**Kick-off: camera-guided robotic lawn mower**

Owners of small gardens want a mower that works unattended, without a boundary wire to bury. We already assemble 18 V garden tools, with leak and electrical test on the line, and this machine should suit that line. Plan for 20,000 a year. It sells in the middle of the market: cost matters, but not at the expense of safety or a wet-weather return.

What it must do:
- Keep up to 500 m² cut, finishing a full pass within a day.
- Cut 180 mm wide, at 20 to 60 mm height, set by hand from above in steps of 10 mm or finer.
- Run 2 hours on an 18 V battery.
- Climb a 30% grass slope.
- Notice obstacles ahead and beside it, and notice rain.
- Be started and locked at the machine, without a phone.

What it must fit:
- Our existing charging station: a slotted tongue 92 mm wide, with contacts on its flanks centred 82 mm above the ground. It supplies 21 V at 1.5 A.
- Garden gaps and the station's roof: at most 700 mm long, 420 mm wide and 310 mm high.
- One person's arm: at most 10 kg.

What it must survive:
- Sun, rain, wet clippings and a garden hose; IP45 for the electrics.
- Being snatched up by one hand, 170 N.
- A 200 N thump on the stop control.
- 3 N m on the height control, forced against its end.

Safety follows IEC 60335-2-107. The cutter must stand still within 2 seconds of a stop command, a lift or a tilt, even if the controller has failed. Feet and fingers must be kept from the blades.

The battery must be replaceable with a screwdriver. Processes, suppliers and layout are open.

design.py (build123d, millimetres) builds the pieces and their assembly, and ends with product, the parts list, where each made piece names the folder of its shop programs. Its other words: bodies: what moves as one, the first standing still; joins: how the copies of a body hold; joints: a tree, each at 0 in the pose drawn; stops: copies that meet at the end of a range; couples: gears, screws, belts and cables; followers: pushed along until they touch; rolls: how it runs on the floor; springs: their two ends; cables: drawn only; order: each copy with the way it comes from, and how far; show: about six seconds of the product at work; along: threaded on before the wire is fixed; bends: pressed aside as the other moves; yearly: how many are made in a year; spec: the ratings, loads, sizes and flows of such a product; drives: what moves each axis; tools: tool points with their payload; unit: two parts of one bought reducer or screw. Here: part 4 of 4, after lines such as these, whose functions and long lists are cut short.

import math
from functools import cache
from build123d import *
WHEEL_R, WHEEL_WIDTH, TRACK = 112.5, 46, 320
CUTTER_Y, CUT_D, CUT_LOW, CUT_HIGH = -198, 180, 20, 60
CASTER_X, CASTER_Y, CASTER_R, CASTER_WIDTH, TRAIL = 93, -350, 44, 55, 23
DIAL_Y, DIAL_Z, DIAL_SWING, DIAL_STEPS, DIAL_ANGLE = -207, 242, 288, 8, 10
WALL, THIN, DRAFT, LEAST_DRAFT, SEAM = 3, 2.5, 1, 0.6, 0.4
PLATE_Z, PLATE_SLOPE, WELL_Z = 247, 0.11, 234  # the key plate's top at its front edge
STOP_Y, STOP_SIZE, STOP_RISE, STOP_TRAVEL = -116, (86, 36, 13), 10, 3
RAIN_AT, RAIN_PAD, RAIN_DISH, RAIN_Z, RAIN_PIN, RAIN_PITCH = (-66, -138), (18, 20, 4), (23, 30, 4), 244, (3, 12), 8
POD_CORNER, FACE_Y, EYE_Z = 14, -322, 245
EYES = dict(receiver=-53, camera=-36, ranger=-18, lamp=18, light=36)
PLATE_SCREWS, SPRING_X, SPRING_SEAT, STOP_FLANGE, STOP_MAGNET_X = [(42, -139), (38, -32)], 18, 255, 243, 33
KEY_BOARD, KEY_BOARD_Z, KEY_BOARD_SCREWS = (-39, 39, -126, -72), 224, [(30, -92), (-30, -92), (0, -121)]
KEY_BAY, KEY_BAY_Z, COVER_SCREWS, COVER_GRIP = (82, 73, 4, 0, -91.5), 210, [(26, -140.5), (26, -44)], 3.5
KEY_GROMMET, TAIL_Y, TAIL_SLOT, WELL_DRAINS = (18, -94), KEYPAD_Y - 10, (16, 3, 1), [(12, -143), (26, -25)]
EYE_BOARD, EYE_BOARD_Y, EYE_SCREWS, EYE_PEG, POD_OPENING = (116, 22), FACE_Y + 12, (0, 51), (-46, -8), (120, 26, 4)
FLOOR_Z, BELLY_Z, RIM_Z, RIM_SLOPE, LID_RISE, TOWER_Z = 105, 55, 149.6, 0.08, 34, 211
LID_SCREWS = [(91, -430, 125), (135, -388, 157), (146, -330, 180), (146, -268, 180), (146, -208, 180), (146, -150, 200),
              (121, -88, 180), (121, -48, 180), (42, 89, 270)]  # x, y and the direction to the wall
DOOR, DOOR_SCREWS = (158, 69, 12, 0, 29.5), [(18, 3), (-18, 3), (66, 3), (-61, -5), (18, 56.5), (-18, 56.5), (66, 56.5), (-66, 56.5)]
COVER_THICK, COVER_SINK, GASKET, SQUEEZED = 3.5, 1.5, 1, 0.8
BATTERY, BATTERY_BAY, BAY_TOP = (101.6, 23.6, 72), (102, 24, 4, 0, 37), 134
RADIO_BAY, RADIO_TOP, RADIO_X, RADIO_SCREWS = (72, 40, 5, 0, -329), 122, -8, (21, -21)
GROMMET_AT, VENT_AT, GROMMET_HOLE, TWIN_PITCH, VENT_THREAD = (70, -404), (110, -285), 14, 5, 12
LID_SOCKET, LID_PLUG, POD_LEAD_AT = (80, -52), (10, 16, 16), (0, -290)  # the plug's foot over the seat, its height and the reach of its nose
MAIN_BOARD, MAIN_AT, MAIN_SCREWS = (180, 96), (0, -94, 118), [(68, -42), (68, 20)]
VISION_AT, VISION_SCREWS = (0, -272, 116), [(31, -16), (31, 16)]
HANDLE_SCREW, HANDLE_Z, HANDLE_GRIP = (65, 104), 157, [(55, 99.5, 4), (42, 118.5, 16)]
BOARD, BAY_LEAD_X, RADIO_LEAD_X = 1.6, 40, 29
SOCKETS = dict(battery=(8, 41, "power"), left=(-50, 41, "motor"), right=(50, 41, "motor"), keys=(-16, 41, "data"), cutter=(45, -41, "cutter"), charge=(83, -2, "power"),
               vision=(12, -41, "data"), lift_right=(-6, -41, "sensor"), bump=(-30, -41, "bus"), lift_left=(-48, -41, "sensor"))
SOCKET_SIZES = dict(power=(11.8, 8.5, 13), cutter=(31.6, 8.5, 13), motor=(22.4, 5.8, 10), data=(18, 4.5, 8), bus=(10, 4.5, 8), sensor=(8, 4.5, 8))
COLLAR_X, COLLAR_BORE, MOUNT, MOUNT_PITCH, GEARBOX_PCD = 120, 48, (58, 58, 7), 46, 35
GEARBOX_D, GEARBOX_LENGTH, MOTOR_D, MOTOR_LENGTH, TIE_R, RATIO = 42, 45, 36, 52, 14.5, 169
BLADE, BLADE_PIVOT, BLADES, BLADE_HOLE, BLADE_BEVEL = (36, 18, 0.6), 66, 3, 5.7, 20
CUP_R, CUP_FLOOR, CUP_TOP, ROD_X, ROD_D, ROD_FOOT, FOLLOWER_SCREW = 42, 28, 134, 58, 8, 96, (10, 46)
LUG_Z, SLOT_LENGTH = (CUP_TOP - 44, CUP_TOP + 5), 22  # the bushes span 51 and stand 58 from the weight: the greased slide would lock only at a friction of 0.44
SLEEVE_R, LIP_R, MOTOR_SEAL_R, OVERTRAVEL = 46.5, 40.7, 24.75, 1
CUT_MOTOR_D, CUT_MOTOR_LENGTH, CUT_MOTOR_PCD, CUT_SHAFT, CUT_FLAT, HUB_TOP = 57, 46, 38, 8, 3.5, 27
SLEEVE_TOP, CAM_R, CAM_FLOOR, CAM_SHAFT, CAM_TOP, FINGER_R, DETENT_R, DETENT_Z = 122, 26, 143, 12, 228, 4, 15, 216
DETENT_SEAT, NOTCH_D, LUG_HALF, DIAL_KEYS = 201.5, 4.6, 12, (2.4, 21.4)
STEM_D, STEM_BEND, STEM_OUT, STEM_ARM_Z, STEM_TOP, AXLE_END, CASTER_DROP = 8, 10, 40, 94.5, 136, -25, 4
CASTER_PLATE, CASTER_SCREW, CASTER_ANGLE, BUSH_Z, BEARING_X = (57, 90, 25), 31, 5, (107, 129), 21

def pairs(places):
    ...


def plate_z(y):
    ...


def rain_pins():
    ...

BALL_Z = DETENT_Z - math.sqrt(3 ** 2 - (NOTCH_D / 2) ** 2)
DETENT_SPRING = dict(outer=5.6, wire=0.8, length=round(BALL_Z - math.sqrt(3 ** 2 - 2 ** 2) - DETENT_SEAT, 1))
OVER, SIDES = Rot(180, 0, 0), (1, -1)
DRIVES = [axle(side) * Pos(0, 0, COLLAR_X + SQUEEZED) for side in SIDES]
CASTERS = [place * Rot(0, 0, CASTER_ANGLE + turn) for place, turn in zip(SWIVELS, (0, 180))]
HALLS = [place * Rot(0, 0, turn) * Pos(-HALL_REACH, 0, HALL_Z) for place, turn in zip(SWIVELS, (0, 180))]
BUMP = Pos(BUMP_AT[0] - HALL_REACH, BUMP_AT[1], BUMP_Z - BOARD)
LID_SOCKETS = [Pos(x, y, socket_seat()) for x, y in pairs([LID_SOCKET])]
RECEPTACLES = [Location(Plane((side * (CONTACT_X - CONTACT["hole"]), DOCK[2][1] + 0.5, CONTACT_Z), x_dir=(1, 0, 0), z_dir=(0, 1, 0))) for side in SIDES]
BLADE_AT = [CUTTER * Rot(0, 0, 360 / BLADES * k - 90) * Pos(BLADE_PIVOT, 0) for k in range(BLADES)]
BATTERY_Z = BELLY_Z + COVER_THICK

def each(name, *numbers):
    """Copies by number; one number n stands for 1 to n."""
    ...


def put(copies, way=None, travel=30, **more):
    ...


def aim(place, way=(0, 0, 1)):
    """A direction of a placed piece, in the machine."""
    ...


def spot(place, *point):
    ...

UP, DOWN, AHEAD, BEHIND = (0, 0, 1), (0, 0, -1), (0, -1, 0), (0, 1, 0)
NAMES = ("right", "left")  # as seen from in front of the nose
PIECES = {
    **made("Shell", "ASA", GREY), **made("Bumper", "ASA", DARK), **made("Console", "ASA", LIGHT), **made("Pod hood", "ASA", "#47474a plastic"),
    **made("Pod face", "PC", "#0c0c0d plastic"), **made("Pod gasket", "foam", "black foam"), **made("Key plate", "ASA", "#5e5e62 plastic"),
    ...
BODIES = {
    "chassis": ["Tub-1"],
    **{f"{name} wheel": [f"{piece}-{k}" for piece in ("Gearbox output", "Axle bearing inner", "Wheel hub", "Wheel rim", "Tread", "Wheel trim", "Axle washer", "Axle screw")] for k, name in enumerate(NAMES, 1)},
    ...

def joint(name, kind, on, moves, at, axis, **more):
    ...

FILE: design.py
JOINTS = [
    *[joint(f"{name} {what}", "hinge", "chassis", f"{name} {what}", (side * x, 0, WHEEL_R), (1, 0, 0)) for name, side in zip(NAMES, SIDES) for what, x in (("wheel", TRACK / 2), ("rotor", 50))],
    # The swivels turn without end
    *[joint(f"{name} swivel", "turn-slide", "chassis", f"{name} stem", spot(place, 0, 0, sum(BUSH_Z) / 2), UP, range={"slide": [-CASTER_DROP, 0], "turn": [-180, 180]}, lifted=True)
      for name, place in zip(NAMES, CASTERS)],
    *[joint(f"{name} caster", "hinge", f"{name} stem", f"{name} caster", spot(place, 0, TRAIL, CASTER_R), aim(place, (1, 0, 0))) for name, place in zip(NAMES, CASTERS)],
    joint("dial", "hinge", "chassis", "dial", (0, DIAL_Y, TOWER_Z), UP, range=[0, DIAL_SWING], holds_by=["Detent ball-1", "Detent wheel-1"]),
    joint("detent", "slide", "chassis", "detent", (0, DIAL_Y - DETENT_R, BALL_Z), UP, range=[-1.1, 0]),
    joint("height", "slide", "chassis", "carrier", (0, CUTTER_Y, CUT_LOW + sum(LUG_Z) / 2), UP, range=[0, CUT_HIGH + OVERTRAVEL - CUT_LOW]),
    joint("cutter", "hinge", "carrier", "disc", (0, CUTTER_Y, CUT_LOW + CUP_FLOOR), UP),
    *[joint(f"blade {k}", "hinge", "disc", f"blade {k}", spot(place, 0, 0, BLADE[2] / 2), UP) for k, place in enumerate(BLADE_AT, 1)],
    joint("stop", "slide", "chassis", "stop key", (0, STOP_Y, STOP_FLANGE), UP, range=[-STOP_TRAVEL, 0])]

JOINS = [
    # The inserts are knurled and set hot
    *[[f"Post insert-{k}", "Shell-1", "press"] for k in range(1, 7)], *[[f"Blade insert-{k}", "Cutting disc-1", "press"] for k in (1, 2, 3)],
    *[[f"Drive pin-{k}", "Disc hub-1", "press"] for k in (1, 2, 3)], *[[c, "Tub-1", "press"] for c in (*each("Guide rod", 2), "Cup seal-1")], ["Boot tie-1", "Cup seal-1", "clamp"],
    ["Twin grommet-1", "Tub-1", "snap"], ["Twin grommet-2", "Key cover-1", "snap"], ["Grommet-1", "Key cover-1", "snap"], ["Bump magnet-1", "Shell-1", "glue"],
    ["Pod face-1", "Pod gasket-1", "glue"], ["Pod gasket-1", "Pod hood-1", "glue"], ["Keypad-1", "Key plate-1", "glue"], ["Scale ring-1", "Console-1", "glue"],
    ["Rain pad-1", "Console-1", "glue"], ["Duct gasket-1", "Console-1", "glue"], ["Dial-1", "Detent wheel-1", "press"], ["Dial ring-1", "Dial-1", "clamp"], ["Battery pad-1", "Battery-1", "glue"],
    *[[f"{part}-1", "Sensor board-1", "solder"] for part in ("Camera", "Distance sensor", "Lamp", "Light sensor", "Dock receiver")],
    *[[c, "Main board-1", "solder"] for c in (*each("Power socket", 2), "Cutter socket-1", *each("Motor socket", 2), *each("Data socket", 2), "Bus socket-1", *each("Sensor socket", 2))],
    *[join for k in (1, 2) for join in (
        [f"Tread-{k}", f"Wheel rim-{k}", "overmould"], [f"Wheel trim-{k}", f"Wheel rim-{k}", "snap"], [f"Axle bearing outer-{k}", f"Drive mount-{k}", "press"],
        [f"Axle bearing inner-{k}", f"Gearbox output-{k}", "press"], [f"Shaft seal-{k}", f"Drive mount-{k}", "press"], [f"Lift magnet-{k}", f"Caster stem-{k}", "glue"],
        [f"Gearbox sun-{k}", f"Wheel motor rotor-{k}", "press"], [f"Caster half-{2 * k - 1}", f"Caster half-{2 * k}", "weld"],
        [f"Guide bush-{k}", "Motor cup-1", "press"], [f"Stop magnet-{k}", "Stop key-1", "glue"], [f"Wheel rim-{k}", f"Wheel hub-{k}", "overmould"],
        [f"Axle clip-{k}", f"Caster stem-{k}", "snap"], [f"Axle circlip-{k}", f"Caster stem-{k}", "snap"], [f"Rain pin-{k}", "Rain pad-1", "press"],
        [f"Lead plug-{k}", f"Lid socket-{k}", "snap"], [f"Contact receptacle-{k}", f"Charging contact-{k}", "clamp"])],
    *[join for k in (1, 2, 3, 4) for join in (
        [f"Caster bush-{k}", f"Caster mount-{(k + 1) // 2}", "press"], [f"Caster bearing outer-{k}", f"Caster half-{k}", "press"],
        [f"Swivel clip-{k}", f"Caster stem-{(k + 1) // 2}", "snap"])]]


def caster_steps(k):
    a, b, place = 2 * k - 1, 2 * k, CASTERS[k - 1]
    out, back, behind = aim(place, (1, 0, 0)), aim(place, (-1, 0, 0)), aim(place, AHEAD)
    return [
        {"group": f"swivel {k}", "steps": [
            put(f"Caster mount-{k}"), put(f"Caster bush-{a}", DOWN, 14), put(f"Caster bush-{b}", UP, 10),
            {"group": f"stem {k}", "steps": [put(f"Caster stem-{k}"), put(f"Swivel clip-{a}", behind, 14), put(f"Axle clip-{k}", DOWN, 14)]},
            put(f"@stem {k}", DOWN, 40), put(f"Swivel clip-{b}", behind, 14), put(f"Lift magnet-{k}", UP, 10)]},
        put(f"@swivel {k}", DOWN, 45), put(each("Caster screw", a, b), DOWN, 16),
        {"group": f"caster {k}", "steps": [put(f"Caster half-{a}"), put(f"Caster half-{b}", back),
                                           *[put([f"Caster bearing outer-{n}", f"Caster bearing inner-{n}"], way, 20) for n, way in ((a, out), (b, back))]]},
        put(f"@caster {k}", back, 56), put(f"Axle circlip-{k}", back, 15)]


def drive_steps(k):
    out, back = aim(DRIVES[k - 1]), aim(DRIVES[k - 1], DOWN)
    four = range(4 * k - 3, 4 * k + 1)
    return [
        {"group": f"drive {k}", "steps": [
            put(f"Drive mount-{k}"), put([f"Axle bearing outer-{k}", f"Axle bearing inner-{k}"], back, 20),
            put([f"Gearbox {part}-{k}" for part in ("housing", "sun", "output")], back, 45), put(each("Sealing washer", *four), out, 16), put(each("Gearbox screw", *four), out, 16),
            put(f"Shaft seal-{k}", out, 32),  # over a sleeve that keeps its lip off the shaft's flats
            put([f"Wheel motor {part}-{k}" for part in ("stator", "rotor")], back, 20), put(each("Tie screw", 2 * k - 1, 2 * k), back, 62), put(f"Drive gasket-{k}", back, 105)]},
        put(f"@drive {k}", out, 105), put(each("Mount screw", *four), out, 16)]


def wheel_steps(k):
    out = aim(DRIVES[k - 1])
    return [{"group": f"wheel {k}", "steps": [put(f"Wheel hub-{k}"), put(f"Wheel rim-{k}", out, 60), put(f"Tread-{k}", in_place="poured")]}, put(f"@wheel {k}", out, 60),
            put(f"Axle washer-{k}", out), put(f"Axle screw-{k}", out, 36), put(f"Wheel trim-{k}", out, 20)]


ORDER = [
    put("Tub-1"), {"group": "vent", "steps": [put("Vent-1"), put("Vent seal-1", UP, 14)]}, put(["Twin grommet-1", "@vent"], DOWN, 14), put("Vent nut-1", UP, 14),
    put("Cup seal-1", UP, 20), put("Boot tie-1", in_place="tied"), put(each("Guide rod", 2), UP, 40), *caster_steps(1), *caster_steps(2),
    {"group": "cutter", "steps": [put("Motor cup-1"), put("Guide bush-1", DOWN, 10), put("Guide bush-2", UP, 10), put("Motor seal-1", UP, 110),
                                  put(["Cutting motor stator-1", "Cutting motor rotor-1"], UP, 130), put(each("Motor screw", 4), DOWN, 14),
                                  put("Cam follower-1", UP, 20), put(each("Follower screw", 2), UP, 14)]},
    put("@cutter", UP, 170), *drive_steps(1), *drive_steps(2),
    {"group": "controller", "steps": [put("Main board-1"), put([*each("Power socket", 2), "Cutter socket-1", *each("Motor socket", 2), *each("Data socket", 2), "Bus socket-1", *each("Sensor socket", 2)], UP, 10)]},
    put("@controller", UP, 60), put(each("Main board screw", 4), UP, 14), put(["Vision computer-1", *each("Hall board", 2)], UP, 30),
    put([*each("Computer screw", 4), *each("Hall board screw", 2)], UP, 14),
    put("Lid seal-1", UP, 110),
    {"group": "lid", "steps": [
        put("Lid-1"), *[{"group": f"socket {k}", "steps": [put(f"Lid socket-{k}"), put(f"Socket seal-{k}", DOWN, 14)]} for k in (1, 2)], put(["@socket 1", "@socket 2"], UP, 14),
        put(each("Socket nut", 2), DOWN, 14), put("Bump board-1", DOWN, 30), put("Hall board screw-3", DOWN, 14),
        put("Height cam-1", DOWN, 60), put(["Cam seal-1", "Detent spring-1"], UP, 20), put("Detent ball-1", UP, 20), put("Detent wheel-1", UP, 20), put("Cam screw-1", UP, 16)]},
    put("@lid", UP, 120), put([*each("Lid screw", 2 * len(LID_SCREWS)), *each("Nose screw", 2)], UP, 20), put("Handle-1", DOWN, 40), put(each("Handle screw", 2), DOWN, 16),
    {"group": "body", "steps": [
        put("Shell-1"), put([*each("Post insert", 6), "Bump magnet-1"], DOWN, 12), put([*each("Nose post", 2), *each("Shell post", 4)], DOWN, 12),
        {"group": "pod", "steps": [
            put("Pod hood-1"),
            {"group": "eyes", "steps": [
                put("Pod face-1"), put("Pod gasket-1", BEHIND, 16),
                {"group": "sensors", "steps": [put("Sensor board-1"), put(["Camera-1", "Distance sensor-1", "Lamp-1", "Light sensor-1", "Dock receiver-1"], AHEAD, 10)]},
                put("@sensors", BEHIND, 16), put(each("Sensor board screw", 2), BEHIND, 14)]},
            put("@eyes", AHEAD, 45)]},
        put("@pod", UP, 40),
        {"group": "console", "steps": [
            put("Console-1"), {"group": "rain sensor", "steps": [put("Rain pad-1"), put(each("Rain pin", 2), UP, 12)]},
            put(["Scale ring-1", "@rain sensor", "Duct gasket-1", *each("Stop spring", 2)], UP, 30),
            {"group": "stop key", "steps": [put("Stop key-1"), put(each("Stop magnet", 2), DOWN, 10)]}, put("@stop key", UP, 30), put("Key plate-1", UP, 40), put("Keypad-1", UP, 20),
            put(each("Key plate screw", 4), DOWN, 14), put("Key board-1", DOWN, 20), put(each("Key board screw", len(KEY_BOARD_SCREWS)), DOWN, 14),
            {"group": "key cover", "steps": [put("Key cover-1"), put(["Grommet-1", "Twin grommet-2"], DOWN, 12), put("Cover gasket-1", UP, 10)]},
            put("@key cover", DOWN, 25), put(each("Cover screw", 4), DOWN, 14)]},
        put("@console", UP, 60), put(each("Shell screw", 8), DOWN, 16)]},
    put("@body", UP, 190), put([*each("Post screw", 4), *each("Tail post screw", 2)], DOWN, 20),
    {"group": "bumper", "steps": [
        put("Bumper-1"), {"group": "charging port", "steps": [put("Charging housing-1"), put(each("Charging contact", 2), AHEAD, 70), put(each("Contact screw", 2), AHEAD, 50)]},
        put("@charging port", DOWN, 60), put(each("Housing screw", 2), UP, 20)]},
    put("@bumper", path=[[0, 0, -40], [0, -50, 0], [0, 0, -110]]), put(each("Bumper screw", 6), DOWN, 14),
    # The shell's two leads are plugged in through the empty wheel arches, and the charging leads from below
    put(each("Lead plug", 2), path=[[0, 0, 9], [0, 30, 0]]), put(each("Contact receptacle", 2), BEHIND, 10),
    {"group": "dial", "steps": [put("Dial-1"), put("Dial ring-1", DOWN, 10)]}, put("@dial", UP, 30),
    {"group": "hub", "steps": [put("Disc hub-1"), put(each("Drive pin", 3), DOWN, 10)]}, put("@hub", DOWN, 25), put("Set screw-1", (1, 0, 0), 40),
    put("Blade guard-1", DOWN, 40), put(each("Guard screw", 3), DOWN, 20),
    {"group": "disc", "steps": [put("Cutting disc-1"), put(each("Blade insert", 3), DOWN, 10), put(each("Blade", 3), DOWN, 10), put(each("Blade screw", 3), DOWN, 10)]},
    put("@disc", DOWN, 25), put("Disc washer-1", DOWN, 14), put("Disc screw-1", DOWN, 20), *wheel_steps(1), *wheel_steps(2),
    put("Radio-1", DOWN, 25), put(each("Radio screw", 2), DOWN, 25), put("Panel gasket-1", DOWN, 12), put("Front panel-1", DOWN, 12), put(each("Panel screw", 4), DOWN, 16),
    {"group": "battery", "steps": [put("Battery-1"), put("Battery pad-1", UP, 10)]}, put("@battery", DOWN, 95),
    put("Door gasket-1", DOWN, 12), put("Battery door-1", DOWN, 12), put(each("Door screw", len(DOOR_SCREWS)), DOWN, 16)]


def plug(name, dx=0):
    x, y, kind = SOCKETS[name]
    return MAIN_AT[0] + x + dx, MAIN_AT[1] + y, MAIN_AT[2] + BOARD + SOCKET_SIZES[kind][2]


def cable(d, colour, *points):
    """Points (x, y, z) on the chassis, or (body, x, y, z); at each the cable runs midway between the ways from the last and to the next, unless a direction follows as a list."""
    stops = [(p[0], Vector(p[1:4]), p[4:]) if isinstance(p[0], str) else ("chassis", Vector(p[:3]), p[3:]) for p in points]
    ways = [Vector(given[0]) if given else (stops[min(k + 1, len(stops) - 1)][1] - at).normalized() + (at - stops[max(k - 1, 0)][1]).normalized() if 0 < k < len(stops) - 1
            else stops[min(k + 1, len(stops) - 1)][1] - stops[max(k - 1, 0)][1] for k, (_, at, given) in enumerate(stops)]
    return {"d": d, "finish": f"{colour} plastic", "through": [[body, [round(v, 1) for v in at], [round(v, 3) for v in way.normalized()]] for (body, at, _), way in zip(stops, ways)]}


def charging_lead(side):
    """From a contact's receptacle, in a bow that lets the bumper float, through the floor to the main board."""
    (x, y, z), gx, gy, apart = spot(RECEPTACLES[side < 0], 10, 0, 8.75), GROMMET_AT[0], GROMMET_AT[1] - side * TWIN_PITCH / 2, side * 1.7
    bow = (48, y - 4, z, [1, 0, 0]) if side > 0 else (26, y + 14, z + 6, [1, 0, 0])
    return cable(3, "black", (x, y, z, [1, 0, 0]), bow, (gx, gy, FLOOR_Z - 3, UP), (gx, gy, FLOOR_Z + 7, UP),
                 (95 + apart, -392 - apart, 126), (120 + apart, -345, 128, BEHIND), (120 + apart, -190, 134, BEHIND), (98 + apart, -135 + apart, 148), (*plug("charge", apart), DOWN))


def rain_lead(k):
    (x, y), hole_y = rain_pins()[k], KEY_GROMMET[1] + (0.5 - k) * TWIN_PITCH
    return cable(3, "grey", (x, y, RAIN_Z - RAIN_PIN[1] / 2, DOWN), (x + 4 * k + 2, -116 - 6 * k, 214 - 2 * k), (-34, hole_y - 2, 194 - k, [1, 0.2, 0]),
                 (-KEY_GROMMET[0], hole_y, KEY_BAY_Z - 3, UP), (-KEY_GROMMET[0], hole_y, KEY_BOARD_Z, UP))


def lead_plug_end(k):
    foot, high, nose = LID_PLUG
    return (*spot(LID_SOCKETS[k], 0, -nose, foot + high / 2), BEHIND)


# Supply: the pack gives 18 V (21 V full) through a 10 A fuse on the main board; all peaks together take 8.1 A. From it come
#   the motor rail, 18 V, 7.6 A, behind a switch. It feeds the wheels' bridges, each held to 1.35 A (4.5 N m at the wheel) by a shunt and comparator, and the cutter's, held to 4.9 A;
#   5 V, 1.5 A, for the vision computer and the motors' Hall sensors, behind a latch that the keypad's first key or the station closes and the controller holds;
#   and from that 3.3 V, 0.2 A, for controller, tilt sensor, Hall boards, bump board and key board.
# Either line of the stop key, either caster's line, a tilt switch that opens at 30 degrees, or the controller clears a latch. That opens the motor rail and turns the bridges off, and nine transistors then short the phases.
#   They need neither controller nor 3.3 V, and stay on while the mower is off: the cutter stops in 1.5 s, and the wheels hold on a slope but for a creep. There is no fan.
# The station charges at 21 V, 1.5 A through the two contacts, a fuse, a diode, a switch and a shunt. The controller opens the switch when the current has fallen to 0.15 A,
#   and a comparator on the pack's thermistor holds it open under 0 and over 45 degrees C.
# A caster's drop takes the field at its Hall sensor from 31 to 10 mT; its line is high only above 20, so a pulled plug clears the latch too. The bump board reads three axes: 1 mm of the shell's travel, any way, tilts the field by 5 degrees, and a bounce doesn't.
#   Sensed at 2 mm, a hit at full speed (0.57 J) is spent in posts and tyres within the stroke.
# Each end of the stop key gives 8.5 mT at rest and 18 pressed; its line is high only between 4 and 12.8 mT, so a lost magnet or a pulled plug stops the motors too.
# Each motor has one cable (3 phases, 3 Hall lines, 5 V, ground) from its bridge. Stop key, keypad, rain sensor and buzzer share the key board's cable, and each lift or bump sensor has its own.
# Camera, sensor board and radio hang on the vision computer, and that on the main board. The leads of pod and key board end in plugs on the lid; those of pack, wheel motors and lid have loops.
CABLES = [
    cable(5, "red", (BAY_LEAD_X, BATTERY_BAY[4], BATTERY_Z + BATTERY[2] + SOCKET_SIZES["power"][2], UP), (24, 54, 168), (-34, 60, 170, [-1, 0, 0]), (-54, 40, 168, AHEAD), (-34, 20, 166, [1, 0, 0]),
          (0, -2, 163, AHEAD), (6, -30, 158, AHEAD), (*plug("battery"), DOWN)),
    *[cable(5, "black", (side * (COLLAR_X + SQUEEZED - GEARBOX_LENGTH - MOTOR_LENGTH), 0, WHEEL_R, [-side, 0, 0]), (side * 6, 0, WHEEL_R + 18, UP), (side * 26, 3, 151, [side, 0, 0]), (side * 66, 8, 154, [side, 0, 0]),
            (side * 84, -10, 155, AHEAD), (side * 60, -36, 152), (*plug(name), DOWN)) for name, side in zip(NAMES, SIDES)],
    cable(5, "black", ("carrier", 17, CUTTER_Y + 19, CUT_LOW + CUP_FLOOR + WALL + CUT_MOTOR_LENGTH, UP), ("carrier", 21, CUTTER_Y + 21, CUT_LOW + CUP_TOP - 10, UP),
          ("carrier", 32, CUTTER_Y + 32, CUT_LOW + CUP_TOP + 6.5, [1, 1, 0]), ("carrier", 47, CUTTER_Y + 47, CUT_LOW + CUP_TOP - 2, [0.5, 0.8, -0.8]),
          (64, -92, 146, BEHIND), (44, -72, 148, [-1, 0, 0]), (24, -92, 150, AHEAD), (37, -119, 151, [0.6, -1, 0]), (*plug("cutter"), DOWN)),
    charging_lead(1), charging_lead(-1),
    cable(2.5, "grey", (*spot(HALLS[0], -12, 0, BOARD + 1.5), [-1, 0, 0]), (54, -338, 142), (74, -290, 134), (78, -200, 138, BEHIND), (72, -162, 134), (44, -147, 133, [-1, 0, 0]), (10, -144, 141), (*plug("lift_right"), DOWN)),
    cable(2.5, "grey", (*spot(HALLS[1], -12, 0, BOARD + 1.5), [1, 0, 0]), (-54, -338, 142), (-74, -290, 134), (-78, -200, 138, BEHIND), (-70, -152, 146), (*plug("lift_left"), DOWN)),
    cable(2.5, "grey", (*spot(BUMP, -12, 0, BOARD + 1.5), [-1, 0, 0]), (-48, -366, 136), (-60, -315, 130), (-84, -280, 128), (-86, -190, 134, BEHIND), (-72, -128, 148), (-44, -124, 146), (*plug("bump"), DOWN)),
    cable(4, "blue", (26, VISION_AT[1], VISION_AT[2] + 3.8, [1, 0, 0]), (62, -266, 126), (90, -225, 132), (90, -170, 140), (66, -124, 158), (30, -128, 150), (*plug("vision"), DOWN)),
    cable(4.5, "grey", (*KEY_GROMMET, KEY_BOARD_Z, DOWN), (*KEY_GROMMET, KEY_BAY_Z - 3, DOWN), (34, -106, 191), (62, -120, 192, [1, 0, 0]), (LID_SOCKET[0], -98, 197, BEHIND), lead_plug_end(0)),
    cable(4.5, "grey", (*spot(LID_SOCKETS[0], 0, 0, -10), DOWN), (76, -70, 154, [-0.4, -1, 0]), (46, -96, 164, [-1, 0, 0]), (4, -100, 158), (-16, -74, 150, BEHIND), (*plug("keys"), DOWN)),
    cable(4.5, "black", (EYES["camera"], EYE_BOARD_Y + BOARD, EYE_Z - 4, BEHIND), (-14, POD_LEAD_AT[1] - 2, 232), (*POD_LEAD_AT, 214, DOWN), (*POD_LEAD_AT, 200, DOWN), (-24, -292, 180, [-1, 0, 0]),
          (-84, -262, 178), (-104, -200, 182, BEHIND), (-100, -140, 186), (-LID_SOCKET[0], -90, 197, BEHIND), lead_plug_end(1)),
    cable(4.5, "black", (*spot(LID_SOCKETS[1], 0, 0, -10), DOWN), (-70, -68, 152), (-64, -96, 150, AHEAD), (-96, -128, 152), (-112, -190, 144, AHEAD), (-96, -258, 140), (-40, -296, 140, [1, 0, 0]),
          (-6, VISION_AT[1] - 15, VISION_AT[2] + 5, DOWN)),
    rain_lead(0), rain_lead(1),
    cable(2.5, "grey", (RADIO_X + 25, RADIO_BAY[4] + 5, RADIO_TOP - 3, [1, 0, -0.4]), (RADIO_LEAD_X, RADIO_BAY[4], RADIO_TOP + 4, UP), (26, -310, 137, BEHIND), (20, VISION_AT[1] - 15, VISION_AT[2] + 5, DOWN)),
    cable(0.3, "white", (0, TAIL_Y, plate_z(TAIL_Y) - 0.6, DOWN), (0, TAIL_Y, WELL_Z - THIN, DOWN), (0, TAIL_Y - 4, KEY_BOARD_Z - 4, AHEAD),
          (0, KEY_BOARD[3] + 2, KEY_BOARD_Z + 2.5, AHEAD), (0, KEY_BOARD[3] - 4, KEY_BOARD_Z + 2.5, AHEAD))]

product = {
    "name": "Camera-guided robotic lawn mower", "yearly": 20000, "pieces": PIECES, "bodies": BODIES, "joins": JOINS, "joints": JOINTS,
    "stops": [*[{"joint": "dial", "at": end, "between": ["Detent wheel-1", "Lid-1"]} for end in (0, DIAL_SWING)],
              {"joint": "height", "at": 0, "between": ["Guide bush-1", "Tub-1"]}, {"joint": "height", "at": CUT_HIGH + OVERTRAVEL - CUT_LOW, "between": ["Guide bush-2", "Lid-1"]},
              {"joint": "stop", "at": 0, "between": ["Stop key-1", "Key plate-1"]}, {"joint": "stop", "at": -STOP_TRAVEL, "between": ["Stop key-1", "Console-1"]}],
    "couples": [{"follows": f"{name} rotor", "drive": f"{name} wheel", "ratio": RATIO, "between": [f"Gearbox sun-{k}", f"Gearbox output-{k}"], "unit": True} for k, name in enumerate(NAMES, 1)],
    "followers": [{"joint": "height", "between": ["Cam follower-1", "Height cam-1"], "toward": -1}, {"joint": "detent", "between": ["Detent ball-1", "Detent wheel-1"], "toward": 1}],
    "bends": [["Cup seal-1", "Motor cup-1"]],
    "springs": [*[{"copy": f"Stop spring-{k}", "from": ["chassis", [x, y, WELL_Z]], "to": ["stop key", [x, y, SPRING_SEAT]]} for k, (x, y) in enumerate(pairs([(SPRING_X, STOP_Y)]), 1)],
                {"copy": "Detent spring-1", "from": ["chassis", [0, DIAL_Y - DETENT_R, DETENT_SEAT]], "to": ["detent", [0, DIAL_Y - DETENT_R, DETENT_SEAT + DETENT_SPRING["length"]]]}],
    "drives": [*[{"joint": f"{name} wheel", "by": [f"Wheel motor stator-{k}", f"Wheel motor rotor-{k}"], "rated": 4.5, "peak": 4.5, "speed": 192} for k, name in enumerate(NAMES, 1)],
               {"joint": "cutter", "by": ["Cutting motor stator-1", "Cutting motor rotor-1"], "rated": 0.17, "peak": 0.25, "speed": 16800}],
    "tools": [{"on": "Cutting disc-1", "at": [0, CUTTER_Y, CUT_LOW], "payload_kg": 0}],
    "rolls": {"along": list(AHEAD), "wheels": [["right wheel", "Tread-1"], ["left wheel", "Tread-2"], ["right caster", "Caster half-1", "Caster half-2"], ["left caster", "Caster half-3", "Caster half-4"]]},
    "cables": CABLES, "order": ORDER,
    "show": [{"move": {"dial": DIAL_SWING}, "seconds": 1}, {"move": {"dial": DIAL_SWING / 2}, "seconds": 0.6}, {"light": True, "seconds": 0.2},
             {"move": {"roll": 150, "left swivel.turn": 175, "right swivel.turn": -5, "cutter": -1080}, "seconds": 1},
             {"move": {"roll": 900, "cutter": -6480}, "seconds": 2.6, "steady": True}, {"move": {"stop": -STOP_TRAVEL, "cutter": -6840}, "seconds": 0.4}, {"move": {"stop": 0}, "seconds": 0.3}],
    "spec": {"size": [365, 622, 275], "grams": 8500, "volts": 18, "watts": 31, "run_hours": 2, "ip": 45,
             "work": [{"drive": "dial", "by": "hand", "out": "height", "travel": CUT_HIGH - CUT_LOW, "newtons": 12}],
             "loads": [{"on": "Handle-1", "newtons": 170, "way": list(UP), "at": [0, (HANDLE_GRIP[0][1] + HANDLE_GRIP[1][1]) / 2, HANDLE_Z + 22]}, {"joint": "stop", "newtons": 200}, {"joint": "dial", "newton_metres": 3}]}}
